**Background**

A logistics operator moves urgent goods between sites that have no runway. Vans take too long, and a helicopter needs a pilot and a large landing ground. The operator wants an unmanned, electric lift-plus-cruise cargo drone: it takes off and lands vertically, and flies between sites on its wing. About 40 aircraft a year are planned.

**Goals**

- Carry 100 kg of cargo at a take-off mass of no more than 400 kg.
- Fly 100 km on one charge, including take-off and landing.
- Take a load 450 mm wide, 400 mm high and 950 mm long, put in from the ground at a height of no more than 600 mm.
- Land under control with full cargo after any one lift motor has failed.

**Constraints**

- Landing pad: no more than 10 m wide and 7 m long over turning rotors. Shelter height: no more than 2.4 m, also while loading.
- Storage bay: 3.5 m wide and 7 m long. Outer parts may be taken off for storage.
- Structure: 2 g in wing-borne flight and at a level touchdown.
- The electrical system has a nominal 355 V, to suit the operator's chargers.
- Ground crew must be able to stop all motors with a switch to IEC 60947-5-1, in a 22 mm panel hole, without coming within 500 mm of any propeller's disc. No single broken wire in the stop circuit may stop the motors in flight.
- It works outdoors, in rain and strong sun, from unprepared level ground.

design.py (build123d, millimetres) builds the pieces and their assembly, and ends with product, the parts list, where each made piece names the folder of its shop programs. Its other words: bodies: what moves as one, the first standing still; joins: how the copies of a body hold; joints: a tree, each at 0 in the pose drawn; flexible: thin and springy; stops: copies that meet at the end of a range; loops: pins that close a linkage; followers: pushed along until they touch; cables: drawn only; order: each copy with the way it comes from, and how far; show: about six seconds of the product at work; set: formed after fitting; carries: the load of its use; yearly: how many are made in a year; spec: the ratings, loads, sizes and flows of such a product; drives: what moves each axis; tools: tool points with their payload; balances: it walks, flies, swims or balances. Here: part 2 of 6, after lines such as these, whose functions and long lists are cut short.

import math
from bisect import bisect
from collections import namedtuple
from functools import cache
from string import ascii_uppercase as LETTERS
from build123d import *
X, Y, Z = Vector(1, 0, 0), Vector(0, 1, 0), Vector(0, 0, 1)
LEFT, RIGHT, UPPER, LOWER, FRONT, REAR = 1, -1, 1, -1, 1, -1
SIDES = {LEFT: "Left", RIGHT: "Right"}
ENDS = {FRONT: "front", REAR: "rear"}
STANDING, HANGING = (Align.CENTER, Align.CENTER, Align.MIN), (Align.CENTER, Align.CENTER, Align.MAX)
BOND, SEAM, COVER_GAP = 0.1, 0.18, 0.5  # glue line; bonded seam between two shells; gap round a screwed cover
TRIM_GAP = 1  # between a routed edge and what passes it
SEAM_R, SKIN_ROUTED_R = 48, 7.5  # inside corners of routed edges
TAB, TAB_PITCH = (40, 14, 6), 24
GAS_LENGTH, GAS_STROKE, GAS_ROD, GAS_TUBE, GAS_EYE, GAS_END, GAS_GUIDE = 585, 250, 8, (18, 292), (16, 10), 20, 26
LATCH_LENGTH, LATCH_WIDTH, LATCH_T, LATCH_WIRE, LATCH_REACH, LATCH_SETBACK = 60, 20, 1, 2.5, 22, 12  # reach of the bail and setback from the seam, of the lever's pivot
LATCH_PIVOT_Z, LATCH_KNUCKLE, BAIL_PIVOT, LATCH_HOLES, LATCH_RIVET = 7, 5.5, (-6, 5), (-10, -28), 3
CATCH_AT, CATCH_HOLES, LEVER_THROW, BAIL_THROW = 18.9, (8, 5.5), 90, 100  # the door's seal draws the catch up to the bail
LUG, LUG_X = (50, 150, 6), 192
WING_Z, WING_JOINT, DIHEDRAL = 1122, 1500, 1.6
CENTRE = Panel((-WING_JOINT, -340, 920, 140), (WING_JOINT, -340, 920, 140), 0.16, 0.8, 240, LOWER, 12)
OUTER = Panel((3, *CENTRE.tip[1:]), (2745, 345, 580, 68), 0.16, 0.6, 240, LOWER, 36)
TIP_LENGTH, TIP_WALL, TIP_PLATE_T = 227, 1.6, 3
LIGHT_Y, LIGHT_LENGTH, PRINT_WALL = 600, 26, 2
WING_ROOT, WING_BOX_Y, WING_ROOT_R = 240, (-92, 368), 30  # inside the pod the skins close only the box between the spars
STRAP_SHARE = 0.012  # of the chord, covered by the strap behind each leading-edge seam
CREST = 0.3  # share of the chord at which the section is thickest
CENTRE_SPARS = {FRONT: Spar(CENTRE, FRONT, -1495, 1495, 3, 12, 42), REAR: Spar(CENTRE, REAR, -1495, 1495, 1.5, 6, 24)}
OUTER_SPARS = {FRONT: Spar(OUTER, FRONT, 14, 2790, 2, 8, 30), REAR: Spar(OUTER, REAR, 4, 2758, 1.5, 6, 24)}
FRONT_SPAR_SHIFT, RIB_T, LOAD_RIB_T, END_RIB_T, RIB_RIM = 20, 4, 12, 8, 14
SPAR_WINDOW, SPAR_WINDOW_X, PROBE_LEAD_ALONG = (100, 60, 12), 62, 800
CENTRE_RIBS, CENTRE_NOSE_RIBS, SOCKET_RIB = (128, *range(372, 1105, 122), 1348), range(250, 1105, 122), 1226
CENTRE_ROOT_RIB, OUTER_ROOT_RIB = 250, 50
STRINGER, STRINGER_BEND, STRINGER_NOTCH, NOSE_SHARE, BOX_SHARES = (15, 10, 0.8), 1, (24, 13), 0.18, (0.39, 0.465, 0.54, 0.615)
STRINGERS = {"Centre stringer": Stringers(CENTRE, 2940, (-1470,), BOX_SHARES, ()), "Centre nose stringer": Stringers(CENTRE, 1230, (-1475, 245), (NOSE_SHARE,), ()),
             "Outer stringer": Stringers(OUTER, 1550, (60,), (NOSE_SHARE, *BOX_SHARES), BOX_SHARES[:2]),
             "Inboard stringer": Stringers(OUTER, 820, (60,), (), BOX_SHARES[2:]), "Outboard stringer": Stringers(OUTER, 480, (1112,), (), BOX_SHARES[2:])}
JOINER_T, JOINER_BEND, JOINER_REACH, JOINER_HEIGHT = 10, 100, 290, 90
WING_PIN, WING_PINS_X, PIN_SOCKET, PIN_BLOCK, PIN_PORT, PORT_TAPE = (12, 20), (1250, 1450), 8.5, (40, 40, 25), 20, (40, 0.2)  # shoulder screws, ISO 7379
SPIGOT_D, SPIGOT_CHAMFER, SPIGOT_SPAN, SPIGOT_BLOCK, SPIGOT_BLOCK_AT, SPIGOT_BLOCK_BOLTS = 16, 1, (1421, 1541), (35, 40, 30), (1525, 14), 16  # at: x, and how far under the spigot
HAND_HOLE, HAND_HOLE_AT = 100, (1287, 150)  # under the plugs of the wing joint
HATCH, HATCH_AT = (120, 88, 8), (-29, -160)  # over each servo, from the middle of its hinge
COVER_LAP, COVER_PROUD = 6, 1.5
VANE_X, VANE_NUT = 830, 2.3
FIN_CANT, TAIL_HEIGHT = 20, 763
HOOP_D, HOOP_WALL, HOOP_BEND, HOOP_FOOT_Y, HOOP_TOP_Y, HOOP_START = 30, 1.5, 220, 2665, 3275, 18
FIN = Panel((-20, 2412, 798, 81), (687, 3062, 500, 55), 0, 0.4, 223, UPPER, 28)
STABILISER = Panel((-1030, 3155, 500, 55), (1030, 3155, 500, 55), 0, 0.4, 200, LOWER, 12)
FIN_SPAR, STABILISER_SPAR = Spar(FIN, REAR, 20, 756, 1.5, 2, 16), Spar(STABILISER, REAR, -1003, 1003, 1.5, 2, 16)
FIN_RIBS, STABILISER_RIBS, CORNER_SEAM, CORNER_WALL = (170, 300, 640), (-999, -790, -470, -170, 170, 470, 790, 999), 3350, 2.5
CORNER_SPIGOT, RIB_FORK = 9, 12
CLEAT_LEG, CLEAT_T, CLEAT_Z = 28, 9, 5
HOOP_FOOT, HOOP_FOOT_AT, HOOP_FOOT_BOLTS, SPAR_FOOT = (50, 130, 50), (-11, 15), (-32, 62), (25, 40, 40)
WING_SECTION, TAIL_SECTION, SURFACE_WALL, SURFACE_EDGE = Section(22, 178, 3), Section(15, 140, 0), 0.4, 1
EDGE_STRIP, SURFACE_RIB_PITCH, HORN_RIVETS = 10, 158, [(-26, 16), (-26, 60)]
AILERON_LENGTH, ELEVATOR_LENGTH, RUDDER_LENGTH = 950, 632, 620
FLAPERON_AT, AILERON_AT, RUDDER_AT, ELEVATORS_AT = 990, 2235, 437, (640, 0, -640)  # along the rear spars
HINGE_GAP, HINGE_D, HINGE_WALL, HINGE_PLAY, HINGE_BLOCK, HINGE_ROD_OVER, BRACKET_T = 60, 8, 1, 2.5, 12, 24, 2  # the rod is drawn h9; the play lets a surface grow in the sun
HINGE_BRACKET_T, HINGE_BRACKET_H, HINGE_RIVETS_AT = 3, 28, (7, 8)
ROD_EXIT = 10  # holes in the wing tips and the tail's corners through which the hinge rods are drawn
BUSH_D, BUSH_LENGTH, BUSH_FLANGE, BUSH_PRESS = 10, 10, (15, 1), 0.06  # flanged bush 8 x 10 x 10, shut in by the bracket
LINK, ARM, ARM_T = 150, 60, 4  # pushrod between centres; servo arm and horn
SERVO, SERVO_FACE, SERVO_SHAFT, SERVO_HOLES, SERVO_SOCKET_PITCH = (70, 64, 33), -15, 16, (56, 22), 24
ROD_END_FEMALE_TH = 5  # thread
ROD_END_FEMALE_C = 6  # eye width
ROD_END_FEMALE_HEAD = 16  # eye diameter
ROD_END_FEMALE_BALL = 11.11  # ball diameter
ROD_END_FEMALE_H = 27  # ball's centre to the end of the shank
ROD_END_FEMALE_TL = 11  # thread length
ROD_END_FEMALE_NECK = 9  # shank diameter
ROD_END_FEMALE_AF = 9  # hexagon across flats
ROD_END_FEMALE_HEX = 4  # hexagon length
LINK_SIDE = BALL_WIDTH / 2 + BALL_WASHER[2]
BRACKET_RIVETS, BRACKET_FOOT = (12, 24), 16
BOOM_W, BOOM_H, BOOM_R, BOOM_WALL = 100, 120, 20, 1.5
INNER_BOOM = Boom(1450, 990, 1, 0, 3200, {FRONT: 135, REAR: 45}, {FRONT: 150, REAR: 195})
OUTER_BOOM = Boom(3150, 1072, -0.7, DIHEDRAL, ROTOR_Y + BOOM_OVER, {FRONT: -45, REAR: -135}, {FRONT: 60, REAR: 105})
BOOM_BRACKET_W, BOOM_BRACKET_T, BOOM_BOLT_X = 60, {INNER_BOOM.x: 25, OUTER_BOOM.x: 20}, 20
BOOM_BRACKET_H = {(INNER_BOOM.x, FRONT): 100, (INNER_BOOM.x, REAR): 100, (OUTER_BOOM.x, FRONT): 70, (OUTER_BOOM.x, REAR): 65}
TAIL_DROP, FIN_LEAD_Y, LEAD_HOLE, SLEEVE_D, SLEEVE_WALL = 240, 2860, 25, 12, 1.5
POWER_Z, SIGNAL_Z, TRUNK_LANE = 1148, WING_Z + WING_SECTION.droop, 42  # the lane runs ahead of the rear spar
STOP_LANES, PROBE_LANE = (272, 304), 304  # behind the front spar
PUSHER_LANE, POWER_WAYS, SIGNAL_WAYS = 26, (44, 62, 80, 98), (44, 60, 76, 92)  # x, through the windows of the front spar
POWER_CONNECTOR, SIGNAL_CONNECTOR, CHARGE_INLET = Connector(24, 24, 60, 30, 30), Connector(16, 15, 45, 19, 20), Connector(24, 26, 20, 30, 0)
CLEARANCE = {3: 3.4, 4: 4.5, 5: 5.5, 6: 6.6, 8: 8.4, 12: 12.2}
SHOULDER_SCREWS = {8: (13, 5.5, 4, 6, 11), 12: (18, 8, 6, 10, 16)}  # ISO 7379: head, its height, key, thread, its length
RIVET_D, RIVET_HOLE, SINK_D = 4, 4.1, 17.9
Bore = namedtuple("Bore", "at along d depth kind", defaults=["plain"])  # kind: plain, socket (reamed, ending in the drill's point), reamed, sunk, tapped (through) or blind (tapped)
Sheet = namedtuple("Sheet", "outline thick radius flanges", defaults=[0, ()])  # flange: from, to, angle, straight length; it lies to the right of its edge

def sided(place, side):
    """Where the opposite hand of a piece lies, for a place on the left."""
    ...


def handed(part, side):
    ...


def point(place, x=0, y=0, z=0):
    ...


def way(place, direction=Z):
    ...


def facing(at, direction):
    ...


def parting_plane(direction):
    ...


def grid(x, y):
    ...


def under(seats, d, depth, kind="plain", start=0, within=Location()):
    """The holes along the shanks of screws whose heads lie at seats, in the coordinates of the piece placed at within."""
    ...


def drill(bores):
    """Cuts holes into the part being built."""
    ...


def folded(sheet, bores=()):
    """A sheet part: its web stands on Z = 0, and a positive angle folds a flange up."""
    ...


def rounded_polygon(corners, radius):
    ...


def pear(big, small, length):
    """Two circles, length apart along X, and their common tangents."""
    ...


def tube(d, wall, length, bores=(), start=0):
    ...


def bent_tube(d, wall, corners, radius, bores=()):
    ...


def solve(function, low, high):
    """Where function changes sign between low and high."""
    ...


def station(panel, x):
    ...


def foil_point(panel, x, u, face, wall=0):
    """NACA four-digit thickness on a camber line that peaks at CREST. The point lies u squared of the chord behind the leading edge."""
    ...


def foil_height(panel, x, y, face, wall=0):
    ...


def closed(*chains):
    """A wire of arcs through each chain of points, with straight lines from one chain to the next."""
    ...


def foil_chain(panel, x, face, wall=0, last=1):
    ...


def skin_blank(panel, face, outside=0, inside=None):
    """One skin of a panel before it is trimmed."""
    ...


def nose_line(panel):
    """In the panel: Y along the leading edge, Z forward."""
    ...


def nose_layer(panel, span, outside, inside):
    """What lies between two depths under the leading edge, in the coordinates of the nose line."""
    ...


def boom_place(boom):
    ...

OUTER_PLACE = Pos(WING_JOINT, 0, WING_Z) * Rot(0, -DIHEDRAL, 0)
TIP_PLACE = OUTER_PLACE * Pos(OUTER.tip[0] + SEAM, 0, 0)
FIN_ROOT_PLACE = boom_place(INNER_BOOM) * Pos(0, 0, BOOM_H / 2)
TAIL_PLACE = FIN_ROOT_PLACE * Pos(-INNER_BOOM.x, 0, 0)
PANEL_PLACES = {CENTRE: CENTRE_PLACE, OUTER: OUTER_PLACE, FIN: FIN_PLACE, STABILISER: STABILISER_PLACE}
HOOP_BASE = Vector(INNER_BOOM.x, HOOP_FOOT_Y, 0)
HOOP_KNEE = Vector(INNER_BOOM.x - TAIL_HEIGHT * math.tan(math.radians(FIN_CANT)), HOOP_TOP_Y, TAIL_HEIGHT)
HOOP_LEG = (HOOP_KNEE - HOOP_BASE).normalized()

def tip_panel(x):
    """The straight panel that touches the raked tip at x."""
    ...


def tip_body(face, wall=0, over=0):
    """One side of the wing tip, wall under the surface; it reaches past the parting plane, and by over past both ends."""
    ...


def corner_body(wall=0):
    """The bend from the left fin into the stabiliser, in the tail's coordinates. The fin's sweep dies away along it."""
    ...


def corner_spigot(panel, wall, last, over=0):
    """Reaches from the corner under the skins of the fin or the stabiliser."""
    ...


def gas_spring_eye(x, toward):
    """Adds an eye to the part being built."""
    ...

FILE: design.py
def make_gas_spring_tube():
    with BuildPart() as part:
        with Locations(facing(X * GAS_END, X)):
            Cylinder(GAS_TUBE[0] / 2, GAS_TUBE[1], align=STANDING)
            with Locations((0, 0, 4)):
                Cylinder(GAS_TUBE[0] / 2 - 1, GAS_TUBE[1] - GAS_GUIDE - 4, align=STANDING, mode=Mode.SUBTRACT)
                Cylinder(GAS_ROD / 2 + BOND / 2, GAS_TUBE[1], align=STANDING, mode=Mode.SUBTRACT)
        gas_spring_eye(0, 1)
    return part.part


def make_gas_spring_rod():
    """Drawn at full stroke, with its piston against the tube's guide."""
    piston = GAS_END + GAS_TUBE[1] - GAS_GUIDE
    with BuildPart() as part:
        with Locations(facing(X * piston, X)):
            Cylinder(GAS_ROD / 2, GAS_LENGTH - GAS_END - piston, align=STANDING)
            Cylinder(GAS_TUBE[0] / 2 - 1 - BOND / 2, 6, align=HANGING)
        gas_spring_eye(GAS_LENGTH, -1)
    return part.part


LEVER_WIDTH = LATCH_WIDTH - 2 * LATCH_WIRE - 2
LEVER_PIVOT_PLACE, BAIL_PIVOT_PLACE = facing(Z * LATCH_PIVOT_Z, Y), facing((BAIL_PIVOT[0], 0, BAIL_PIVOT[1]), -Y)


def make_latch_base():
    wide, ear, tail = LEVER_WIDTH - 2 * LATCH_T - 0.3, LATCH_KNUCKLE - LATCH_T - 0.3, min(LATCH_HOLES) - 5
    with BuildPart() as base:
        with BuildSketch(Plane.XZ):
            with Locations((0, LATCH_PIVOT_Z)):
                Circle(ear)
                Rectangle(2 * ear, LATCH_PIVOT_Z, align=(Align.CENTER, Align.MAX))
            Rectangle(-tail, LATCH_T, align=(Align.MAX, Align.MIN))
        extrude(amount=wide / 2, both=True)
        with Locations((0, 0, LATCH_T)):
            Box(3 * ear, wide - 2 * LATCH_T, 2 * LATCH_PIVOT_Z, align=STANDING, mode=Mode.SUBTRACT)
        with Locations([(x, 0, LATCH_T) for x in LATCH_HOLES]):
            Hole(CLEARANCE[LATCH_RIVET] / 2)
        with Locations(LEVER_PIVOT_PLACE):
            Cylinder(LATCH_RIVET / 2, LEVER_WIDTH + 1.4)
    return base.part


def make_latch_lever():
    top, tail = LATCH_PIVOT_Z + LATCH_KNUCKLE, LATCH_REACH - LATCH_LENGTH
    with BuildPart() as lever:
        with BuildSketch(Plane.XZ):
            with Locations((0, LATCH_PIVOT_Z)):
                Circle(LATCH_KNUCKLE)
            Polygon((0, top), (0.75 * tail, top), (0.75 * tail, top - 2 * LATCH_T), (BAIL_PIVOT[0] - 1, BAIL_PIVOT[1] - LATCH_WIRE), (0, top - 2 * LATCH_KNUCKLE), align=None)
        extrude(amount=LEVER_WIDTH / 2, both=True)
        with BuildSketch(Plane.XZ):
            Polygon((tail, 0), (-tail, 0), (-tail, top + 1), (0, top + 1), (0, top - LATCH_T), (tail, top - LATCH_T), align=None)
        extrude(amount=LEVER_WIDTH / 2 - LATCH_T, both=True, mode=Mode.SUBTRACT)
        with BuildSketch(Plane.XZ):  # finger tab
            Polygon((0.7 * tail, top), (0.85 * tail, top), (tail, top + 2 * LATCH_T), (tail, top + LATCH_T), (0.85 * tail, top - LATCH_T), (0.7 * tail, top - LATCH_T), align=None)
        extrude(amount=LEVER_WIDTH / 2, both=True)
        for place, d in ((LEVER_PIVOT_PLACE, LATCH_RIVET), (BAIL_PIVOT_PLACE, LATCH_WIRE)):
            with Locations(place):
                Cylinder((d + BOND) / 2, LATCH_WIDTH, mode=Mode.SUBTRACT)
    return lever.part


def make_latch_bail():
    y, z, back, bar = (LATCH_WIDTH - LATCH_WIRE) / 2, BAIL_PIVOT[1], BAIL_PIVOT[0] - LATCH_WIRE, LATCH_REACH - LATCH_WIRE / 2
    with BuildPart() as bail:
        with BuildLine():
            path = FilletPolyline((back, -y, z), (bar, -y, z), (bar, y, z), (back, y, z), radius=1.3 * LATCH_WIRE)
        with BuildSketch(Plane((back, -y, z), Y, X)):
            Circle(LATCH_WIRE / 2)
        sweep(path=path)
        with Locations([facing((BAIL_PIVOT[0], k * y, z), Y * -k) for k in (-1, 1)]):  # the ends turn in through the lever
            Cylinder(LATCH_WIRE / 2 - 0.02, y - LEVER_WIDTH / 2 + LATCH_T, align=STANDING)
    return bail.part


def make_latch_catch():
    top = BAIL_PIVOT[1] + 0.75 * LATCH_WIRE
    with BuildPart() as plate:
        with BuildSketch(Plane.XZ):  # the hook curls over the bail
            with Locations((LATCH_WIRE, top)):
                Circle(LATCH_WIRE + LATCH_T)
                Circle(LATCH_WIRE, mode=Mode.SUBTRACT)
                Rectangle(top, top, align=(Align.MAX, Align.MIN), mode=Mode.INTERSECT)
            Rectangle(LATCH_T, top, align=(Align.MAX, Align.MIN))
        extrude(amount=LATCH_WIDTH / 4, both=True)
        Box(CATCH_HOLES[0] + 4.5, LATCH_WIDTH, LATCH_T, align=(Align.MIN, Align.CENTER, Align.MIN))
        with Locations([(CATCH_HOLES[0], k * CATCH_HOLES[1], LATCH_T) for k in (-1, 1)]):
            Hole(CLEARANCE[LATCH_RIVET] / 2)
    return plate.part


# ======== Wing and tail structure

def spar_y(panel, end, x):
    """The face of the spar's web from which its flanges stand: forward on a front spar, aft on a rear one."""
    lead, chord, _ = station(panel, x)
    return lead + CREST * chord + FRONT_SPAR_SHIFT if end == FRONT else lead + chord - panel.rear


def spar_line(panel, end):
    """In the panel: X along the spar, Y across the panel's thickness, Z forward."""
    along = Vector(1, spar_y(panel, end, 1) - spar_y(panel, end, 0)).normalized()
    return Plane((0, spar_y(panel, end, 0), 0), along, along.cross(Z)).location


def spar_place(spar):
    """Where the spar lies in the aircraft; its web's aft face is Z = 0."""
    return PANEL_PLACES[spar.panel] * spar_line(spar.panel, spar.end) * Pos(0, 0, -spar.thick if spar.end == FRONT else 0)


def bay_face(spar):
    """The face of the web that looks into the bay between the spars; Z points into the bay."""
    return spar_place(spar) * (Rot(180, 0, 0) if spar.end == FRONT else Pos(0, 0, spar.thick))


def over_flange(spar, along, face, reach):
    """How far out the bond line on a skin lies, reach from the spar's web."""
    at = point(spar_line(spar.panel, spar.end), along, 0, spar.end * reach)
    return face * foil_height(spar.panel, at.X, at.Y, face, spar.panel.wall + BOND)


@cache
def spar_bevel(spar, face):
    """By how many degrees a rear spar's flange is folded past square to lie on the skin."""
    heel, toe, middle = spar.radius, spar.flange - spar.thick, (spar.start + spar.stop) / 2
    fall = over_flange(spar, middle, face, heel) - over_flange(spar, middle, face, toe)
    return round(2 * math.degrees(math.atan2(fall, toe - heel))) / 2 if spar.end == REAR else 0


def spar_height(spar, along, face):
    bevel, inset = math.radians(spar_bevel(spar, face)), spar.radius + spar.thick
    runs = [(spar.flange - inset) * k / 4 for k in range(5)]
    return face * (min(over_flange(spar, along, face, spar.radius + run) + run * math.tan(bevel) for run in runs) - inset * (1 / math.cos(bevel) - 1))


@cache
def spar_middle(spar, along):
    return (spar_height(spar, along, UPPER) + spar_height(spar, along, LOWER)) / 2


def hinge_place(panel, along):
    """In the panel, at the middle of a control surface: X along its hinge, Y aft, the linkage toward -Z."""
    line = spar_line(panel, REAR)
    droop = WING_SECTION.droop if panel == OUTER else TAIL_SECTION.droop
    return Plane(point(line, along, droop, -HINGE_GAP), way(line, X) * -panel.linkage, Z * -panel.linkage).location


def hinge_axis(panel, within):
    """The line of a panel's hinges, running outward, in the coordinates of what is placed at within."""
    place = within.inverse() * PANEL_PLACES[panel]
    return Axis(point(place * hinge_place(panel, 0)), way(place * spar_line(panel, REAR), X))


SURFACES = {OUTER: (AILERON_LENGTH, (FLAPERON_AT, AILERON_AT)), FIN: (RUDDER_LENGTH, (RUDDER_AT,)), STABILISER: (ELEVATOR_LENGTH, ELEVATORS_AT), CENTRE: (0, ())}
SPAR_FRONT_Y = -HINGE_GAP - FIN_SPAR.thick


def hinge_bracket_places(panel, along):
    """About a hinge's middle: its brackets, with their feet turned inward; neighbouring elevators share one."""
    first = Plane.YZ.offset(-SURFACES[panel][0] / 2 - HINGE_PLAY - HINGE_BRACKET_T).location
    return [Rot(0, 180, 0) * first] + [first] * (panel != STABILISER or along == ELEVATORS_AT[-1])


HINGE_RIVETS = [facing((-HINGE_GAP + HINGE_BRACKET_T, k * HINGE_RIVETS_AT[1], HINGE_BRACKET_T + HINGE_RIVETS_AT[0]), X) for k in (-1, 1)]


def rivet_seats(panel, along):
    """About a hinge's middle: the rivets of its brackets by kind, headed on the rear spar's aft side."""
    return {"Hinge rivet": [place * rivet for place in hinge_bracket_places(panel, along) for rivet in HINGE_RIVETS],
            "Servo rivet": [facing((SERVO_FACE - offset, -HINGE_GAP, 0), Y) for offset in BRACKET_RIVETS]}


Block = namedtuple("Block", "place width height thick normal")  # a length of bar with parallel ends; its origin is under the end that lies on the web


def block_at(spar, floor, width, height, thick):
    """A block that stands on the place floor and lies against the spar's web."""
    web = floor.inverse() * bay_face(spar)
    normal = way(web)
    return Block(floor * Pos(0, web.position.dot(normal) / normal.Y, 0), width, height, thick, normal)


def block_seat(block, x, z):
    """The seat of a screw on the block's free end."""
    n = block.normal
    return block.place * facing((x, (block.thick - n.X * x - n.Z * z) / n.Y, z), n)


def boom_bracket(boom, end):
    spar = (CENTRE_SPARS if boom is INNER_BOOM else OUTER_SPARS)[end]
    return block_at(spar, boom_place(boom) * Pos(0, 0, BOOM_H / 2), BOOM_BRACKET_W, BOOM_BRACKET_H[boom.x, end], BOOM_BRACKET_T[boom.x])


def web_bolt_seats(boom, end):
    """The inner front bracket has none: it hangs on a wing pin."""
    block = boom_bracket(boom, end)
    return [block_seat(block, k * BOOM_BOLT_X + block.normal.X * block.thick / 2, block.height - 16) for k in (-1, 1) if (boom, end) != (INNER_BOOM, FRONT)]


def from_below(place, x, y):
    """The seat under the boom of a bolt that reaches up to a place on its top."""
    return place * Pos(x, y, -BOOM_H) * Rot(180, 0, 0)


def boom_bolt_seats(boom, end):
    block = boom_bracket(boom, end)
    return [from_below(block.place, k * BOOM_BOLT_X, block.thick / 2 / block.normal.Y) for k in (-1, 1)]


def spar_foot():
    return block_at(FIN_SPAR, FIN_ROOT_PLACE * Pos(-5.5, 0, 0), *SPAR_FOOT)


def spar_foot_seats():
    """Its bolt through the boom, and its screw through the fin's spar."""
    block = spar_foot()
    return from_below(block.place, 5.5, -30), spar_place(FIN_SPAR) * Pos(30, 0, 0) * Rot(180, 0, 0)


def make_block(block, bores, side=LEFT):
    with BuildPart() as part:
        Box(block.width, 6 * block.thick, block.height, align=STANDING)
        split(bisect_by=Plane((0, 0, 0), z_dir=block.normal), keep=Keep.TOP)
        split(bisect_by=Plane(block.normal * block.thick, z_dir=block.normal), keep=Keep.BOTTOM)
        drill(bores)
    return handed(part.part, side)


PIN_SEATS = [facing((x, spar_y(CENTRE, FRONT, x) - JOINER_T, WING_Z), -Y) for x in WING_PINS_X]
SPIGOT_PLACE = Plane((SPIGOT_SPAN[0], bay_face(CENTRE_SPARS[REAR]).position.Y - BOOM_BRACKET_T[INNER_BOOM.x] / 2, WING_Z), Y, X).location
SPIGOT_SCREW = facing((SPIGOT_BLOCK_AT[0], SPIGOT_PLACE.position.Y, WING_Z - SPIGOT_BLOCK_AT[1]), -Z)


def pin_holes(seat, block):
    """A wing pin's shoulder passes joiner and web and ends in the block, which has its thread."""
    start = JOINER_T + CENTRE_SPARS[FRONT].thick
    return under([seat], SHOULDER_SCREWS[WING_PIN[0]][3], block.thick, "tapped", start, block.place) + under([seat], WING_PIN[0], PIN_SOCKET, "socket", start, block.place)


def spigot_way(block):
    at = (block.place.inverse() * SPIGOT_PLACE).position
    return [Bore(Vector(-block.width / 2, at.Y, at.Z), X, SPIGOT_D + BOND, block.width, "reamed")]


def boom_bracket_holes(boom, end):
    block = boom_bracket(boom, end)
    holes = under(web_bolt_seats(boom, end), CLEARANCE[8], block.thick, within=block.place) + under(boom_bolt_seats(boom, end), 8, 22, "blind", BOOM_H, block.place)
    if boom is INNER_BOOM:
        holes += pin_holes(PIN_SEATS[1], block) if end == FRONT else spigot_way(block)
    return holes


def make_boom_bracket(boom, end, side=LEFT):
    return make_block(boom_bracket(boom, end), boom_bracket_holes(boom, end), side)


def pin_block():
    return block_at(CENTRE_SPARS[FRONT], Pos(WING_PINS_X[0], 0, WING_Z - PIN_BLOCK[1] / 2), *PIN_BLOCK)


def make_pin_block():
    return make_block(pin_block(), pin_holes(PIN_SEATS[0], pin_block()))


def spigot_block():
    return block_at(OUTER_SPARS[REAR], Pos(SPIGOT_BLOCK_AT[0], 0, SPIGOT_SCREW.position.Z), *SPIGOT_BLOCK)


def spigot_block_seats():
    block = spigot_block()
    return [block_seat(block, (k * SPIGOT_BLOCK_BOLTS + block.normal.X * block.thick) / 2, block.height - 8) for k in (-1, 1)]


def spigot_block_holes():
    block = spigot_block()
    return spigot_way(block) + under(spigot_block_seats(), CLEARANCE[6], block.thick, within=block.place) + under([SPIGOT_SCREW], CLEARANCE[6], SPIGOT_BLOCK_AT[1], within=block.place)


def make_spigot_block(side):
    return make_block(spigot_block(), spigot_block_holes(), side)


SPIGOT_LENGTH, SPIGOT_GRIP = SPIGOT_SPAN[1] - SPIGOT_SPAN[0], SPIGOT_BLOCK[2] + OUTER_SPARS[REAR].thick


def spigot_holes():
    return under([SPIGOT_SCREW], 6, SPIGOT_D, "tapped", SPIGOT_BLOCK_AT[1] - SPIGOT_D / 2, SPIGOT_PLACE)


def make_wing_spigot():
    """Leads the outer panel on and carries its rear spar."""
    with BuildPart() as part:
        Cylinder(SPIGOT_D / 2, SPIGOT_LENGTH, align=STANDING)
        chamfer(part.edges().filter_by(GeomType.CIRCLE), SPIGOT_CHAMFER)
        drill(spigot_holes())
    return part.part


def spar_foot_holes():
    bolt, screw = spar_foot_seats()
    place = spar_foot().place
    return under([bolt], 6, 20, "blind", BOOM_H, place) + under([screw], 5, 12, "blind", FIN_SPAR.thick, place)


def make_spar_foot(side):
    return make_block(spar_foot(), spar_foot_holes(), side)


HOOP_FOOT_PLACE = FIN_ROOT_PLACE * Pos(HOOP_FOOT_AT[0], HOOP_FOOT_Y + HOOP_FOOT_AT[1], 0)
HOOP_FOOT_SEATS = [from_below(FIN_ROOT_PLACE, 0, HOOP_FOOT_Y + y) for y in HOOP_FOOT_BOLTS]


def hoop_foot_holes():
    mouth = TAIL_PLACE * facing(HOOP_BASE + HOOP_LEG * (HOOP_START + 65), HOOP_LEG)
    return under([mouth], HOOP_D + 1.5 * BOND, 65, "socket", within=HOOP_FOOT_PLACE) + under(HOOP_FOOT_SEATS, 8, 22, "blind", BOOM_H, HOOP_FOOT_PLACE)


def make_hoop_foot(side):
    with BuildPart() as part:
        Box(*HOOP_FOOT, align=STANDING)
        drill(hoop_foot_holes())
    return handed(part.part, side)


def hoop_corners():
    foot = HOOP_BASE + HOOP_LEG * (HOOP_START + 1)
    return [foot, HOOP_KNEE, Vector(-HOOP_KNEE.X, HOOP_KNEE.Y, HOOP_KNEE.Z), Vector(-foot.X, foot.Y, foot.Z)]


def make_tail_hoop():
    """The main spar of both fins and the stabiliser."""
    return bent_tube(HOOP_D, HOOP_WALL, hoop_corners(), HOOP_BEND)


def joiner_seats():
    """Screws that go through the outer front spar's web into the joiner, which is bonded to it."""
    spar = OUTER_SPARS[FRONT]
    return [bay_face(spar) * Pos(along, -spar_middle(spar, along) - up, 0) for along in (70, JOINER_REACH - 35) for up in (-25, 0, 25)]


def joiner_place():
    return OUTER_PLACE * spar_line(OUTER, FRONT) * Pos(OUTER.root[0], spar_middle(OUTER_SPARS[FRONT], 0) + 3, 0)


def joiner_sheet():
    sweep_angle = way(spar_line(OUTER, FRONT), X).get_angle(X)
    setback, half = JOINER_BEND * math.tan(math.radians(sweep_angle / 2)), JOINER_HEIGHT / 2
    with BuildSketch() as outline:
        with Locations((setback, 0)):
            Rectangle(JOINER_REACH - setback, 2 * half, align=(Align.MIN, Align.CENTER))
        fillet(outline.vertices().group_by(Axis.X)[-1], 10)
    return Sheet(outline.sketch, JOINER_T, JOINER_BEND, [((setback, half), (setback, -half), -sweep_angle, JOINER_REACH - setback)])


def joiner_holes():
    return (under(joiner_seats(), 8, JOINER_T + 2 * BOND, "tapped", OUTER_SPARS[FRONT].thick - BOND, joiner_place())
            + under(PIN_SEATS, WING_PIN[0], JOINER_T + 2 * BOND, "reamed", -BOND, joiner_place()))


def make_joiner(side):
    return handed(folded(joiner_sheet(), joiner_holes()), side)


def lug_place(end, side):
    """On the spar's web, at the wing bolt; -Y runs down to the frame."""
    spar = CENTRE_SPARS[end]
    face = bay_face(spar)
    return Plane(point(face, side * LUG_X, -end * spar_middle(spar, 0)), -end * X, way(face)).location


def lug_seats():
    """On the lug: the wing bolt and the two bolts through the frame."""
    return [Pos(0, 0, LUG[2])], [Pos(k * 12, LUG[0] / 2 + 15 - LUG[1], LUG[2]) for k in (-1, 1)]


def lug_sheet():
    with BuildSketch() as outline:
        with Locations((0, (LUG[0] - LUG[1]) / 2)):
            RectangleRounded(*LUG[:2], 12)
    return Sheet(outline.sketch, LUG[2])


def lug_holes():
    wing, frame = lug_seats()
    return under(wing, CLEARANCE[12], LUG[2]) + under(frame, CLEARANCE[8], LUG[2])


def make_wing_lug():
    return folded(lug_sheet(), lug_holes())


SPAR_GROMMETS = {(CENTRE_SPARS[REAR], LEFT): PUSHER_LANE, (OUTER_SPARS[FRONT], LEFT): PROBE_LEAD_ALONG}


def on_web(spar, along):
    """On the middle line of the web's face in the bay."""
    return bay_face(spar) * Pos(along, -spar.end * spar_middle(spar, along), 0)


def spar_sheet(spar, side=LEFT):
    inset = spar.radius + spar.thick
    low, high = ([(along, spar_height(spar, along, face) - face * inset) for along in (spar.start, spar.stop)] for face in (LOWER, UPPER))
    with BuildSketch() as outline:
        Polygon(*low, *high[::-1], align=None)
        if (spar, side) in SPAR_GROMMETS:
            with Locations((SPAR_GROMMETS[spar, side], spar_middle(spar, SPAR_GROMMETS[spar, side]))):
                Circle(LEAD_HOLE / 2, mode=Mode.SUBTRACT)
        if spar == CENTRE_SPARS[FRONT]:  # cable ways
            with Locations([(k * SPAR_WINDOW_X, spar_middle(spar, 0)) for k in SIDES]):
                RectangleRounded(*SPAR_WINDOW, mode=Mode.SUBTRACT)
        elif spar.end == FRONT:  # lightening holes beyond the outer boom
            with Locations([(along, spar_middle(spar, along)) for along in range(1850, 2700, 80)]):
                Circle(14, mode=Mode.SUBTRACT)
    flanges = [(*edge, (90 + spar_bevel(spar, face)) * spar.end, spar.flange - inset) for edge, face in ((low, LOWER), (high[::-1], UPPER))]
    return Sheet(outline.sketch, spar.thick, spar.radius, flanges)


def spar_holes(spar, side=LEFT):
    panel, place = spar.panel, spar_place(spar)
    sets = []
    if panel == OUTER:
        sets += [(web_bolt_seats(OUTER_BOOM, spar.end), CLEARANCE[8]), (joiner_seats(), CLEARANCE[8]) if spar.end == FRONT else (spigot_block_seats(), CLEARANCE[6])]
    if panel == CENTRE:
        seats, d = (PIN_SEATS, WING_PIN[0]) if spar.end == FRONT else (web_bolt_seats(INNER_BOOM, REAR), CLEARANCE[8])
        sets.append(([sided(seat, s) for seat in seats for s in SIDES], d))
        sets.append(([lug_place(spar.end, s) for s in SIDES], CLEARANCE[12]))
    if panel == FIN:
        sets.append((spar_foot_seats()[1:], CLEARANCE[5]))
    for along in SURFACES[panel][1] if spar.end == REAR else ():
        sets.append(([PANEL_PLACES[panel] * hinge_place(panel, along) * sided(seat, side) for seats in rivet_seats(panel, along).values() for seat in seats], RIVET_HOLE))
    spots = [((place.inverse() * seat).position, d) for seats, d in sets for seat in seats]
    return [Bore(Vector(at.X, at.Y, spar.thick), -Z, d, spar.thick, "reamed" if d == WING_PIN[0] else "plain") for at, d in spots]


def make_spar(spar, side=LEFT):
    return handed(folded(spar_sheet(spar, side), spar_holes(spar, side)), side)


def stringer_sheet(length):
    width, height, thick = STRINGER
    inset = STRINGER_BEND + thick
    with BuildSketch() as outline:
        with Locations((0, inset / 2)):
            Rectangle(length, width - inset)
    return Sheet(outline.sketch, thick, STRINGER_BEND, [((-length / 2, inset - width / 2), (length / 2, inset - width / 2), 90, height - inset)])


def make_stringer(name):
    return folded(stringer_sheet(STRINGERS[name].length))


def under_skin(panel, x, share, face):
    return foil_point(panel, x, math.sqrt(share), face, panel.wall + 1.5 * BOND)


def stringer_places(row, face):
    """In the panel, at the middle of each stringer: X along it, Z away from the skin."""
    for share in row.upper if face == UPPER else row.lower:
        for start in row.starts:
            first = under_skin(row.panel, start, share, face)
            along = (under_skin(row.panel, start + row.length, share, face) - first).normalized()
            middle = first + along * row.length / 2
            aft = under_skin(row.panel, middle.X, share + 0.001, face) - under_skin(row.panel, middle.X, share - 0.001, face)
            yield Plane(middle, along, aft.cross(along) * face).location


def stringer_crossings(panel, x, face, shares=BOX_SHARES):
    """Where stringers pass a rib, in (y, z)."""
    rows = [row for row in STRINGERS.values() if row.panel == panel and any(start < x < start + row.length for start in row.starts)]
    spots = [under_skin(panel, x, share, face) for row in rows for share in (row.upper if face == UPPER else row.lower) if share in shares]
    return [(at.Y, at.Z) for at in spots]


def notch(spots):
    """Cuts the ways for stringers into the rib being drawn."""
    for spot in spots:
        with Locations(spot):
            RectangleRounded(STRINGER_NOTCH[0], 2 * STRINGER_NOTCH[1], 2, mode=Mode.SUBTRACT)


def hoop_y(panel, x):
    return HOOP_TOP_Y if panel == STABILISER else HOOP_FOOT_Y + x * HOOP_LEG.Y / math.hypot(HOOP_LEG.X, HOOP_LEG.Z)


def rib_edge(panel, x, y, face, thick=RIB_T):
    return Vector(y, face * min(face * foil_height(panel, x + k * thick / 2, y, face, panel.wall + BOND) for k in (-1, 1)))


def rib_back(panel, x, thick=RIB_T):
    return spar_y(panel, REAR, x - thick / 2) + FIN_SPAR.thick / way(spar_line(panel, REAR)).Y


def rib_front(panel, x, thick=RIB_T):
    if panel in (FIN, STABILISER):
        return hoop_y(panel, x + thick / 2) - RIB_FORK
    return spar_y(panel, FRONT, x + thick / 2) - (CENTRE_SPARS if panel == CENTRE else OUTER_SPARS)[FRONT].thick / way(spar_line(panel, FRONT)).Y


def rib_face(panel, x, thick=RIB_T):
    """The section between the spars, drawn in (y, z)."""
    front, back = rib_front(panel, x, thick), rib_back(panel, x, thick)
    high, low = ([rib_edge(panel, x, front + (back - front) * k / 6, face, thick) for k in range(7)] for face in (UPPER, LOWER))
    return Face(closed(low, high[::-1]))


def rib_sheet(panel, x):
    front, wing = rib_front(panel, x), panel in (CENTRE, OUTER)
    rim, crossings = RIB_RIM if wing else RIB_RIM - 4, {face: stringer_crossings(panel, x, face) for face in (UPPER, LOWER)}
    window = (front + rim + (0 if wing else RIB_FORK + HOOP_D), rib_back(panel, x) - rim)
    with BuildSketch() as outline:
        add(rib_face(panel, x))
        corners = [rib_edge(panel, x, y, face) - Y * face * (rim + 6 * bool(crossings[face])) for face, ys in ((LOWER, window), (UPPER, window[::-1])) for y in ys]
        add(rounded_polygon(corners, 8), mode=Mode.SUBTRACT)
        notch(crossings[UPPER] + crossings[LOWER])
        if not wing:  # a fork over the hoop
            slant, half = math.hypot(1, hoop_y(panel, 1) - hoop_y(panel, 0)), (HOOP_D + BOND * (panel == STABILISER)) / 2  # in a fin the leaning hoop leaves a wedge for the glue
            with Locations((front + RIB_FORK, 0)):
                Ellipse(half * slant, half, mode=Mode.SUBTRACT)
                Rectangle(2 * HOOP_D, 2 * half, align=(Align.MAX, Align.CENTER), mode=Mode.SUBTRACT)
    return Sheet(outline.sketch, RIB_T)


BESIDE_BRACKET = (BOOM_BRACKET_W + LOAD_RIB_T + BOND) / 2
CENTRE_LOAD_RIBS = (CENTRE_ROOT_RIB, INNER_BOOM.x + BESIDE_BRACKET)
BOOM_RIBS = [(OUTER_PLACE.inverse() * boom_place(OUTER_BOOM)).position.X + k * BESIDE_BRACKET for k in (-1, 1)]


def cable_ways(panel, x):
    """Where the leads cross a rib of the wing, by name: (y, z), and the kind of their connector."""
    front, power, signal = rib_front(panel, x, 0), POWER_Z - WING_Z - 10 * (x in BOOM_RIBS), SIGNAL_Z - WING_Z
    booms, lanes = [OUTER_BOOM], [] if x in BOOM_RIBS else [PROBE_LANE]
    if panel == CENTRE:
        booms, lanes = [OUTER_BOOM, INNER_BOOM], [TAIL_DROP, *STOP_LANES]
    return {**{lane: ((front + lane, power), POWER_CONNECTOR) for boom in booms for lane in boom.drops.values()},
            **{lane: ((front + lane, signal), SIGNAL_CONNECTOR) for lane in lanes}, "trunk": ((spar_y(panel, REAR, x) - TRUNK_LANE, signal), SIGNAL_CONNECTOR)}


def load_rib_sheet(panel, x):
    """Leads a boom's torque into the skins, or out of them at a root; it is solid but for the cable ways."""
    with BuildSketch() as outline:
        add(rib_face(panel, x, LOAD_RIB_T))
        notch(stringer_crossings(panel, x, UPPER))
        for at, connector in cable_ways(panel, x).values():
            with Locations(at):
                Circle(connector.way / 2, mode=Mode.SUBTRACT)
        if panel == CENTRE:
            with Locations((SPIGOT_PLACE.position.Y, 0)):
                Circle(SPIGOT_D / 2 + COVER_GAP, mode=Mode.SUBTRACT)
    return Sheet(outline.sketch, LOAD_RIB_T)


def socket_rib_sheet():
    """Carries the connectors at which outer wing, booms and tail are unplugged."""
    with BuildSketch() as outline:
        add(rib_face(CENTRE, SOCKET_RIB))
        notch(stringer_crossings(CENTRE, SOCKET_RIB, UPPER))
        for at, connector in cable_ways(CENTRE, SOCKET_RIB).values():
            with Locations(at):
                Circle(connector.thread / 2 + 2 * BOND, mode=Mode.SUBTRACT)
    return Sheet(outline.sketch, RIB_T)


def make_socket_rib():
    return folded(socket_rib_sheet())


def make_load_rib(panel, x):
    return folded(load_rib_sheet(panel, x))


def nose_rib_sheet(panel, x):
    """A rib behind the leading edge's strap; where no joiner lies, its tongue reaches between the spar's flanges."""
    spar = (CENTRE_SPARS if panel == CENTRE else OUTER_SPARS)[FRONT]
    web = spar_y(panel, FRONT, x - RIB_T / 2)
    lead, chord, _ = station(panel, x + RIB_T / 2)
    last = math.sqrt((web - spar.flange - 4 - lead) / chord)
    high, low = ([Vector(p.Y, p.Z) for p in foil_chain(panel._replace(arcs=6), x + RIB_T / 2, face, panel.wall + BOND, last)] for face in (UPPER, LOWER))
    depth, middle = high[-1].Y - low[-1].Y, (high[-1].Y + low[-1].Y) / 2
    with BuildSketch() as outline:
        add(Face(closed(low, high[::-1])))
        with Locations((lead + chord * STRAP_SHARE + 4, 0)):
            Rectangle(chord, chord, align=(Align.MAX, Align.CENTER), mode=Mode.SUBTRACT)
        if abs(point(PANEL_PLACES[panel], x).X - WING_JOINT) > JOINER_REACH:
            with Locations((web, middle)):
                Rectangle(spar.flange + 20, depth - 2 * (spar.radius + spar.thick + 3), align=(Align.MAX, Align.CENTER))
        with Locations((web - spar.flange - 12 - depth * 0.6, middle - 2)):
            SlotOverall(depth * 1.1, depth * 0.45, mode=Mode.SUBTRACT)
        notch(stringer_crossings(panel, x, UPPER, [NOSE_SHARE]))
    return Sheet(outline.sketch, RIB_T)


def make_rib(panel, x):
    return folded(rib_sheet(panel, x))


def make_nose_rib(panel, x):
    return folded(nose_rib_sheet(panel, x))


def end_rib_x(in_tip):
    return OUTER.tip[0] + SEAM / 2 + (in_tip - 0.5) * END_RIB_T

def end_rib_sheet(in_tip):
    """Two whole ribs are bonded face to face: one closes the outer panel, and the other is the spigot of its tip."""
    stop, lead, chord, _ = OUTER.tip
    sides = [(tip_panel(x), x, TIP_WALL) if in_tip else (OUTER, stop - x, OUTER.wall) for x in (0, END_RIB_T)]
    edge = lambda y, face: Vector(y, face * min(face * foil_height(panel, x, y, face, wall + BOND) for panel, x, wall in sides))
    high, low = ([edge(lead + 10 + 0.85 * chord * (k / 24) ** 2, face) for k in range(25)] for face in (UPPER, LOWER))
    rod = hinge_axis(OUTER, OUTER_PLACE).intersect(Plane.YZ.offset(end_rib_x(in_tip)))
    with BuildSketch() as outline:
        add(Face(closed(low, high[::-1])))
        with Locations((rod.Y, rod.Z)):
            Circle(ROD_EXIT / 2 + 1, mode=Mode.SUBTRACT)
        with Locations((lead + chord / 3, 7)):
            SlotOverall(chord / 2, 32, mode=Mode.SUBTRACT)
    return Sheet(outline.sketch, END_RIB_T)


def make_end_rib(in_tip):
    return folded(end_rib_sheet(in_tip))


CLEAT_ANGLE = way(spar_line(FIN, REAR), X).get_angle(Y)


def cleat_sheet():
    """Fills the sharp corner between a fin's rib and its swept spar."""
    with BuildSketch() as outline:
        Polygon((0, 0), *[point(Rot(0, 0, k * CLEAT_ANGLE / 2), 0, -CLEAT_LEG) for k in (-1, 1)], align=None)
        fillet(outline.vertices(), 1)
    return Sheet(outline.sketch, CLEAT_T)


def make_rib_cleat():
    return folded(cleat_sheet())


def drop_y(boom, behind):
    """Along the boom: a place behind the front spar."""
    return (boom_place(boom).inverse() * boom_bracket(boom, FRONT).place).position.Y + behind


def skin_openings(panel, face, side):
    """What is cut out of a skin, seen square to the panel."""
    length, surfaces = SURFACES[panel]
    nose = (WING_SECTION if panel == OUTER else TAIL_SECTION).nose
    sweep_angle = way(spar_line(panel, REAR), X).get_angle(X)
    in_plan = lambda place: Pos(place.position.X, place.position.Y)
    with BuildSketch() as sketch:
        for along, span in [(0, length + ELEVATORS_AT[0] - ELEVATORS_AT[-1])] if panel == STABILISER else [(along, length) for along in surfaces]:
            with Locations(in_plan(hinge_place(panel, along)) * Rot(0, 0, sweep_angle) * Pos(0, -0.8 * nose)):
                RectangleRounded(span + 20, 300, SKIN_ROUTED_R, align=(Align.CENTER, Align.MIN))
        for along in hatches(panel, face):
            add(hatch_outline(panel, along, side))
        if face == LOWER and panel in (CENTRE, OUTER):
            boom, into_panel = INNER_BOOM if panel == CENTRE else OUTER_BOOM, PANEL_PLACES[panel].inverse()
            for end in ENDS:
                block = boom_bracket(boom, end)
                with Locations(in_plan(into_panel * block.place * Pos(0, block.thick / 2 / block.normal.Y, 20))):
                    RectangleRounded(block.width + 8, block.thick + 8 + block.width * abs(block.normal.X), SKIN_ROUTED_R)
            first, last = boom.drops[FRONT], TAIL_DROP if panel == CENTRE else boom.drops[REAR]
            with Locations(in_plan(into_panel * boom_place(boom) * Pos(0, drop_y(boom, (first + last) / 2), BOOM_H / 2 + 20))):
                SlotOverall(last - first + 34, 40 if panel == CENTRE else 34, rotation=90)
        if panel == CENTRE:
            if face == LOWER:
                with Locations([in_plan(lug_place(end, LEFT) * Pos(0, 0, LUG[2] / 2)) for end in ENDS]):
                    SlotCenterToCenter(LUG[0], LUG[2] + 4)
                mirror(about=Plane.YZ)
            with Locations([(0, y - end * 300) for y, end in zip(WING_BOX_Y, ENDS)]):
                RectangleRounded(2 * WING_ROOT, 600, WING_ROOT_R)
        if panel == FIN:  # the root follows the top of the boom
            slope = math.tan(math.radians(FIN_CANT))
            edge = []
            for k in range(17):
                at = lambda x: foil_point(FIN, x, k / 16, face, 0 if face == UPPER else FIN.wall)
                x = solve(lambda x: x - TRIM_GAP - at(x).Z * slope, -19, 19)
                edge.append(Vector(x, at(x).Y))
            with BuildLine():
                for k in range(2, 16, 2):
                    ThreePointArc(*edge[k:k + 3])
                ahead = Vector(TRIM_GAP, edge[0].Y - 30) if face == UPPER else edge[0] + (edge[0] - edge[2]) * 2 + X * 2
                Polyline(edge[-1], edge[-1] + Y * 60, (-80, edge[-1].Y + 60), (-80, ahead.Y - 60), ahead, edge[2])
            make_face()
    return sketch.sketch if sketch.sketch_local else None


def vane_place():
    """In the left outer panel: the small air-data probe, just above the leading edge."""
    at, aft = foil_point(OUTER, VANE_X, 0.06, UPPER), foil_point(OUTER, VANE_X, 0.061, UPPER)
    outward = foil_point(OUTER, VANE_X + 1, 0.06, UPPER) - at
    return Plane(at, outward, outward.cross(aft - at)).location


def skin_plane(panel, face, at, direction):
    """The tangent plane of a skin over a point of the plan: X toward direction, Z outward."""
    on = lambda p: Vector(p.X, p.Y, foil_height(panel, p.X, p.Y, face))
    along, across = (on(at + run * 5) - on(at - run * 5) for run in (direction, Z.cross(direction)))
    return Plane(on(at), along, along.cross(across) * face).location


def hatch_plan(panel, along, side):
    """In the plan of the left panel: the middle of a servo's hatch, or of the centre panel's hand hole."""
    if panel == CENTRE:
        return Pos(HAND_HOLE_AT) * Rot(0, 0, 90)
    at = point(hinge_place(panel, along), side * HATCH_AT[0], HATCH_AT[1])
    return Pos(at.X, at.Y) * Rot(0, 0, way(spar_line(panel, REAR), X).get_angle(X))


def hatch_outline(panel, along, side, gap=0):
    with BuildSketch(mode=Mode.PRIVATE) as outline:
        with Locations(hatch_plan(panel, along, side)):
            Circle(HAND_HOLE / 2 - gap) if panel == CENTRE else RectangleRounded(HATCH[0] - 2 * gap, HATCH[1] - 2 * gap, HATCH[2] - gap)
    return outline.sketch


def hatch_tabs(panel, along, side):
    """The two tabs that bridge a hatch's edge; X points away from its cover."""
    plan, half = hatch_plan(panel, along, side), (HAND_HOLE if panel == CENTRE else HATCH[0]) / 2
    return [skin_plane(panel, panel.linkage, point(plan, k * half), way(plan, X) * k) for k in (-1, 1)]


def hatches(panel, face):
    return () if face != panel.linkage else SURFACES[panel][1] or (0,)


def probe_holes(panel, side, within=Location()):
    return under([vane_place()] * ((panel, side) == (OUTER, LEFT)), 8.1, 8, start=-3, within=within)


def pin_ports(places, within=Location()):
    """The holes in the centre panel's leading edge through which the wing pins are driven."""
    return under([facing((x, CENTRE.root[1], 0), -Y) for x in places], PIN_PORT, 12, start=-1, within=within)


def skin_holes(panel, face, side):
    seats = [tab * Pos(TAB_PITCH / 2, 0, 0) for along in hatches(panel, face) for tab in hatch_tabs(panel, along, side)]
    if panel == CENTRE:
        return under([sided(seat, s) for seat in seats for s in SIDES], CLEARANCE[4], 8, start=-3) + pin_ports([s * x for x in WING_PINS_X for s in SIDES])
    if face == UPPER:
        return under(seats, CLEARANCE[4], 8, start=-3) + probe_holes(panel, side)
    return under(seats, CLEARANCE[4], 8, start=-3) + under([SPIGOT_SCREW] * (panel == OUTER), 12, 16, start=-28, within=OUTER_PLACE)


def make_skin(panel, face, side=LEFT):
    openings = skin_openings(panel, face, side)
    with BuildPart() as part:
        add(skin_blank(panel, face))
        split(bisect_by=parting_plane(face * Z), keep=Keep.TOP)
        if openings:
            extrude(Pos(0, 0, -100) * openings, 200, dir=Z, mode=Mode.SUBTRACT)
        drill(skin_holes(panel, face, side))
    return handed(part.part, side)


STRAP_SPANS = {CENTRE: (WING_ROOT + 2, WING_JOINT - 2), OUTER: (OUTER.root[0] + 2, OUTER.tip[0] - END_RIB_T - 2), FIN: (25, FIN.tip[0] - CORNER_SPIGOT - 2),
               STABILISER: (STABILISER.root[0] + CORNER_SPIGOT + 2, STABILISER.tip[0] - CORNER_SPIGOT - 2)}


def strap_holes(panel, side):
    """The centre strap has the pin ports at both ends, so that it fits either side."""
    ports = [at for x in WING_PINS_X for at in (x, sum(STRAP_SPANS[CENTRE]) - x) if panel == CENTRE]
    return pin_ports(ports, nose_line(panel)) + probe_holes(panel, side, nose_line(panel))


def make_nose_strap(panel, side=LEFT):
    with BuildPart() as part:
        add(nose_layer(panel, STRAP_SPANS[panel], panel.wall + BOND, 2 * panel.wall + BOND))
        drill(strap_holes(panel, side))
    return handed(part.part, side)


def make_port_tape():
    with BuildPart() as part:
        add(nose_layer(CENTRE, (-PORT_TAPE[0] / 2, PORT_TAPE[0] / 2), -PORT_TAPE[1] - BOND / 2, -BOND / 2))
    return part.part


def make_hatch_cover(panel, along=0, side=LEFT):
    """Its plug lies in the opening and its rim laps the skin; a servo's arm stands out through its slot."""
    with BuildPart() as part:
        for gap, outside, inside in ((-COVER_LAP, -COVER_PROUD, -BOND / 2), (COVER_GAP, -COVER_PROUD / 2, panel.wall)):
            with BuildPart():
                add(skin_blank(panel, panel.linkage, outside, inside))
                extrude(Pos(0, 0, -100) * hatch_outline(panel, along, side, gap), 200, dir=Z, mode=Mode.INTERSECT)
        if panel != CENTRE:
            with BuildSketch(hinge_place(panel, along) * Pos(-side * (LINK_SIDE + ARM_T / 2), -LINK, 0)):
                SlotOverall(56, 2 * ARM_T, rotation=90)
            extrude(amount=-ARM, mode=Mode.SUBTRACT)
        drill(under([tab * Pos(-TAB_PITCH / 2, 0, 0) for tab in hatch_tabs(panel, along, side)], CLEARANCE[4], 8, start=-3))
    return handed(part.part, side)


LIGHT_SEAT = Plane((TIP_LENGTH + SEAM + TIP_PLATE_T, LIGHT_Y, 4), Z, X).location


def make_wing_tip(face, side):
    with BuildPart() as part:
        add(tip_body(face))
        add(tip_body(face, TIP_WALL, 1), mode=Mode.SUBTRACT)
        split(bisect_by=parting_plane(face * Z), keep=Keep.TOP)
    return handed(part.part, side)


def tip_plate_sheet():
    """Closes the tip and carries the position light; drawn in (y, z)."""
    high, low = ([Vector(p.Y, p.Z) for p in foil_chain(tip_panel(TIP_LENGTH)._replace(arcs=8), TIP_LENGTH, face)] for face in (UPPER, LOWER))
    with BuildSketch() as outline:
        add(Face(closed(low, high[::-1])))
        with Locations((LIGHT_SEAT.position.Y, LIGHT_SEAT.position.Z)):
            Circle(5.25, mode=Mode.SUBTRACT)
        rod = hinge_axis(OUTER, TIP_PLACE).intersect(Plane.YZ.offset(LIGHT_SEAT.position.X - TIP_PLATE_T / 2))
        with Locations((rod.Y, rod.Z)):
            Circle(ROD_EXIT / 2, mode=Mode.SUBTRACT)
    return Sheet(outline.sketch, TIP_PLATE_T)


def make_tip_plate():
    return folded(tip_plate_sheet())


CORNER_ON_END = {side: Plane((0, 0, 0), Z, Y).location * Rot(0, 0, -side * 13) for side in SIDES}  # as it stands in the printer


def make_tail_corner(end, side):
    """The part of the corner fairing ahead of or behind its seam; it is split to fit the printer."""
    with BuildPart() as part:
        add(corner_body())
        add(corner_body(CORNER_WALL), mode=Mode.SUBTRACT)
        for panel in (FIN, STABILISER):
            add(corner_spigot(panel, panel.wall + 1.5 * BOND, 0.975) - corner_spigot(panel, CORNER_WALL + 0.5, 0.955, 1))
        split(bisect_by=Plane((0, CORNER_SEAM, 0), z_dir=-end * Y), keep=Keep.TOP)
        rods = [hinge_axis(panel, TAIL_PLACE) for panel in (FIN, STABILISER) if end == REAR]
        drill([Bore(rod.position, rod.direction, ROD_EXIT, INNER_BOOM.x) for rod in rods])
    half = handed(Pos(-HOOP_KNEE) * part.part, side)
    with BuildPart() as standing:
        add(CORNER_ON_END[side].inverse() * half)
    return standing.part


# ======== Control surfaces and their linkages

def surface_turn(section):
    return Rot(0, 0, -math.degrees(math.atan2(section.droop, section.chord)))


def surface_taper(section):
    """Half the angle between the flanks, in radians."""
    return math.asin((section.nose - SURFACE_EDGE) / (section.chord - SURFACE_EDGE))


def flank_place(section):
    """About the hinge: the outside of the horn's flank, where it leaves the nose; Y aft, Z inward."""
    return Rot(math.degrees(surface_taper(section) - math.atan2(section.droop, section.chord)), 0, 0) * Pos(0, 0, -section.nose)


def surface_sheet(section, length):
    flank = (section.chord - SURFACE_EDGE) * math.cos(surface_taper(section))
    with BuildSketch() as outline:
        Rectangle(length, flank, align=(Align.CENTER, Align.MIN))
        with Locations(HORN_RIVETS):
            Circle(RIVET_HOLE / 2, mode=Mode.SUBTRACT)
    return Sheet(outline.sketch, SURFACE_WALL, section.nose - SURFACE_WALL, [((-length / 2, 0), (length / 2, 0), 180 + 2 * math.degrees(surface_taper(section)), flank)])


def make_surface(section, length):
    return folded(surface_sheet(section, length))


def edge_strip_profile(section):
    tail, thin = section.chord - SURFACE_EDGE, SURFACE_EDGE - SURFACE_WALL - BOND
    thick = thin + EDGE_STRIP * math.tan(surface_taper(section))
    with BuildSketch() as sketch:
        Polygon((tail, -thin), (tail, thin), (tail - EDGE_STRIP, thick), (tail - EDGE_STRIP, -thick), align=None)
    return surface_turn(section) * sketch.sketch


def make_edge_strip(section, length):
    with BuildPart() as part:
        extrude(Plane.YZ.offset(-length / 2) * edge_strip_profile(section), length, dir=X)
    return part.part


def hinge_block_sheet(section):
    """Bonded into the surface; it carries the hinge's bush, or backs the horn."""
    big, reach = section.nose - SURFACE_WALL - BOND, 0.7
    with BuildSketch() as outline:
        add(surface_turn(section) * pear(big, big - (section.nose - SURFACE_EDGE) * reach, (section.chord - SURFACE_EDGE) * reach))
    return Sheet(outline.sketch, HINGE_BLOCK)


def hinge_block_holes():
    return under([Pos(0, 0, HINGE_BLOCK)], BUSH_D, HINGE_BLOCK, "reamed")


def make_hinge_block(section):
    return folded(hinge_block_sheet(section), hinge_block_holes())


def surface_rib_sheet(section):
    with BuildSketch() as outline:
        add(hinge_block_sheet(section).outline)
        Circle(HINGE_D, mode=Mode.SUBTRACT)
    return Sheet(outline.sketch, RIB_T)


def make_surface_rib(section):
    return folded(surface_rib_sheet(section))


def make_hinge_bush():
    bore, r, (flange, thick) = HINGE_D / 2 + 0.04, (BUSH_D + BUSH_PRESS) / 2, BUSH_FLANGE
    end = thick - BUSH_LENGTH
    return turned((bore, end), (r - 0.4, end), (r, end + 0.8), (r, 0), (flange / 2, 0), (flange / 2, thick), (bore, thick))


def make_push_on_clip():
    r = HINGE_D / 2
    return turned((r, 1.1), (r + 2, 0), (7.5, 0), (7.5, 0.25), (r + 2, 0.25), (r, 1.4))


def horn_sheet(section):
    """Drawn in (y, z) about the hinge; its foot is riveted to the surface's flank."""
    lean = surface_taper(section) - math.atan2(section.droop, section.chord)
    out, aft = Vector(math.sin(lean), -math.cos(lean)), Vector(math.cos(lean), math.sin(lean))
    heel, toe = (out * (section.nose + BOND / 2 + 2 * BRACKET_T) + aft * reach for reach in (8, 68))
    with BuildSketch() as outline:
        Polygon(toe, heel, (-10, -ARM - 8), (10, -ARM - 8), toe + out * 5, align=None)
        fillet(outline.vertices().group_by(Axis.Y)[0], 6)
    return Sheet(outline.sketch, BRACKET_T, BRACKET_T, [(toe, heel, -90, 24)])


HORN_PLACE = Plane.YZ.offset(-LINK_SIDE - BRACKET_T).location


def horn_rivet_seats(section):
    return [flank_place(section) * facing((x, y, -BRACKET_T - BOND / 2), -Z) for x, y in HORN_RIVETS]


def horn_holes(section):
    return under([Pos(0, -ARM, BRACKET_T)], 5.1, BRACKET_T) + under(horn_rivet_seats(section), RIVET_HOLE, BRACKET_T, within=HORN_PLACE)


def make_horn(section):
    return folded(horn_sheet(section), horn_holes(section))


def hinge_bracket_sheet():
    root, half = -HINGE_GAP + 2 * HINGE_BRACKET_T, HINGE_BRACKET_H / 2
    with BuildSketch() as outline:
        Circle(half)
        Rectangle(-root, 2 * half, align=(Align.MAX, Align.CENTER))
    return Sheet(outline.sketch, HINGE_BRACKET_T, HINGE_BRACKET_T, [((root, half), (root, -half), 90, 18)])


def hinge_bracket_holes():
    return under([Pos(0, 0, HINGE_BRACKET_T)], HINGE_D + BOND, HINGE_BRACKET_T, "reamed") + under(HINGE_RIVETS, RIVET_HOLE, HINGE_BRACKET_T)


def make_hinge_bracket():
    return folded(hinge_bracket_sheet(), hinge_bracket_holes())


def hinge_rod_length(panel):
    return SURFACES[panel][0] + HINGE_ROD_OVER + (ELEVATORS_AT[0] - ELEVATORS_AT[-1] if panel == STABILISER else 0)


def make_hinge_rod(panel):
    return tube(HINGE_D, HINGE_WALL, hinge_rod_length(panel), start=-hinge_rod_length(panel) / 2)


SERVO_Y = -LINK - SERVO_SHAFT  # the middle of the case, from the hinge
SERVO_SCREWS = [(SERVO_Y + y, z) for y, z in grid(*SERVO_HOLES)]


def servo_bracket_sheet(panel, along, side):
    """Between spar and hatch its two feet are bonded to the skins, which take the pushrod's moment."""
    inset, place = 2 * BRACKET_T, hinge_place(panel, along)
    root, half, neck = SPAR_FRONT_Y - inset, 17, 13

    def to_foot(y, up):
        face, spots = -up * panel.linkage, [point(place, side * (SERVO_FACE + inset + x), y) for x in (0, BRACKET_FOOT)]
        return Vector(y, up * (min(face * (foil_height(panel, p.X, p.Y, face, panel.wall + BOND / 2) - p.Z) for p in spots) - inset))

    low, high = ([to_foot(y, up) for y in (HATCH_AT[1] + HATCH[1] / 2 + 1, root - inset)] for up in (-1, 1))
    with BuildSketch() as outline:
        with Locations((low[0].X + 1, 0)):
            Rectangle(low[0].X - SERVO_Y + SERVO[1] / 2 + 3, 2 * half, align=(Align.MAX, Align.CENTER))
        fillet(outline.vertices().group_by(Axis.X)[0], 4)
        Polygon(*low, *high[::-1], align=None)
        with Locations((root, 0)):
            Rectangle(2 * inset, 2 * neck, align=(Align.MAX, Align.CENTER))
        with Locations((-LINK, -15)):
            SlotOverall(40, 10, rotation=90, mode=Mode.SUBTRACT)  # the output shaft slides in here
        with Locations((-HINGE_GAP - TRUNK_LANE, 0)):
            SlotOverall(24, SIGNAL_CONNECTOR.plug + 1, mode=Mode.SUBTRACT)  # cable way
    return Sheet(outline.sketch, BRACKET_T, BRACKET_T, [((root, -neck), (root, neck), -90, 32)] + [(*edge, 90, BRACKET_FOOT) for edge in (low, high[::-1])])


def servo_bracket_holes():
    rivets = [facing((SPAR_FRONT_Y, 0, -offset), X) for offset in BRACKET_RIVETS]
    return under([Pos(y, z, BRACKET_T) for y, z in SERVO_SCREWS], CLEARANCE[3], BRACKET_T) + under(rivets, RIVET_HOLE, BRACKET_T)


def make_servo_bracket(panel, along=0, side=LEFT):
    return folded(servo_bracket_sheet(panel, along, side), servo_bracket_holes())


SERVO_SOCKETS = [Vector(SERVO_FACE - (SERVO[0] + k * SERVO_SOCKET_PITCH) / 2, SERVO_Y + SERVO[1] / 2 + 1, 0) for k in (1, -1)]  # the bus loops through


def servo_taps():
    return under([facing((SERVO_FACE, y, z), X) for y, z in SERVO_SCREWS], 3, 8, "tapped")


def make_servo_case():
    with BuildPart() as part:
        with BuildSketch(Plane.YZ.offset(SERVO_FACE)):
            with Locations((SERVO_Y, 0)):
                RectangleRounded(*SERVO[1:], 4)
        extrude(amount=-SERVO[0])
        with Locations([facing(at, -Y) for at in SERVO_SOCKETS]):
            Cylinder(6, 2, align=STANDING)
        drill(servo_taps() + [Bore(Vector(SERVO_FACE, -LINK, 0), -X, 8.1, 16)])
    return part.part


def make_servo_arm():
    with BuildPart() as part:
        with BuildSketch(Plane.YZ.offset(-LINK_SIDE)):
            add(Pos(-LINK, 0) * Rot(0, 0, -90) * pear(9, 6, ARM))
            with Locations((-LINK, -ARM)):
                Circle(2.55, mode=Mode.SUBTRACT)
        extrude(amount=-ARM_T)
        with BuildSketch(Plane.YZ.offset(SERVO_FACE - 15.9)):
            with Locations((-LINK, 0)):
                Circle(4)
        extrude(amount=24)
    return part.part


def make_rod_end_female_body():
    with BuildPart() as body:
        with Locations(Location((0, 0, 0), (90, 0, 0))):
            Cylinder(ROD_END_FEMALE_HEAD / 2, ROD_END_FEMALE_C)
        fillet(body.edges().filter_by(GeomType.CIRCLE), ROD_END_FEMALE_C * 0.15)
        with Locations((0, 0, -ROD_END_FEMALE_H)):
            Cylinder(ROD_END_FEMALE_NECK / 2, ROD_END_FEMALE_H - ROD_END_FEMALE_BALL / 4 - ROD_END_FEMALE_HEAD / 4, align=(Align.CENTER, Align.CENTER, Align.MIN))
        with BuildSketch(Plane.XY.offset(-ROD_END_FEMALE_H)):
            RegularPolygon(ROD_END_FEMALE_AF / 2, 6, major_radius=False)
        extrude(amount=ROD_END_FEMALE_HEX)
        with Locations((0, 0, -ROD_END_FEMALE_H)):
            Cylinder(ROD_END_FEMALE_TH / 2, ROD_END_FEMALE_TL, align=(Align.CENTER, Align.CENTER, Align.MIN), mode=Mode.SUBTRACT)  # tapped
        with Locations(Location((0, ROD_END_FEMALE_C / 2, 0), (90, 0, 0)), Location((0, -ROD_END_FEMALE_C / 2, 0), (90, 0, 0))):
            Cylinder(ROD_END_FEMALE_BALL * 0.35 + ROD_END_FEMALE_HEAD * 0.15, ROD_END_FEMALE_C * 0.1, mode=Mode.SUBTRACT)  # the race lies a little below the eye's faces
        Sphere(ROD_END_FEMALE_BALL / 2 + 0.03, mode=Mode.SUBTRACT)
    return body.part
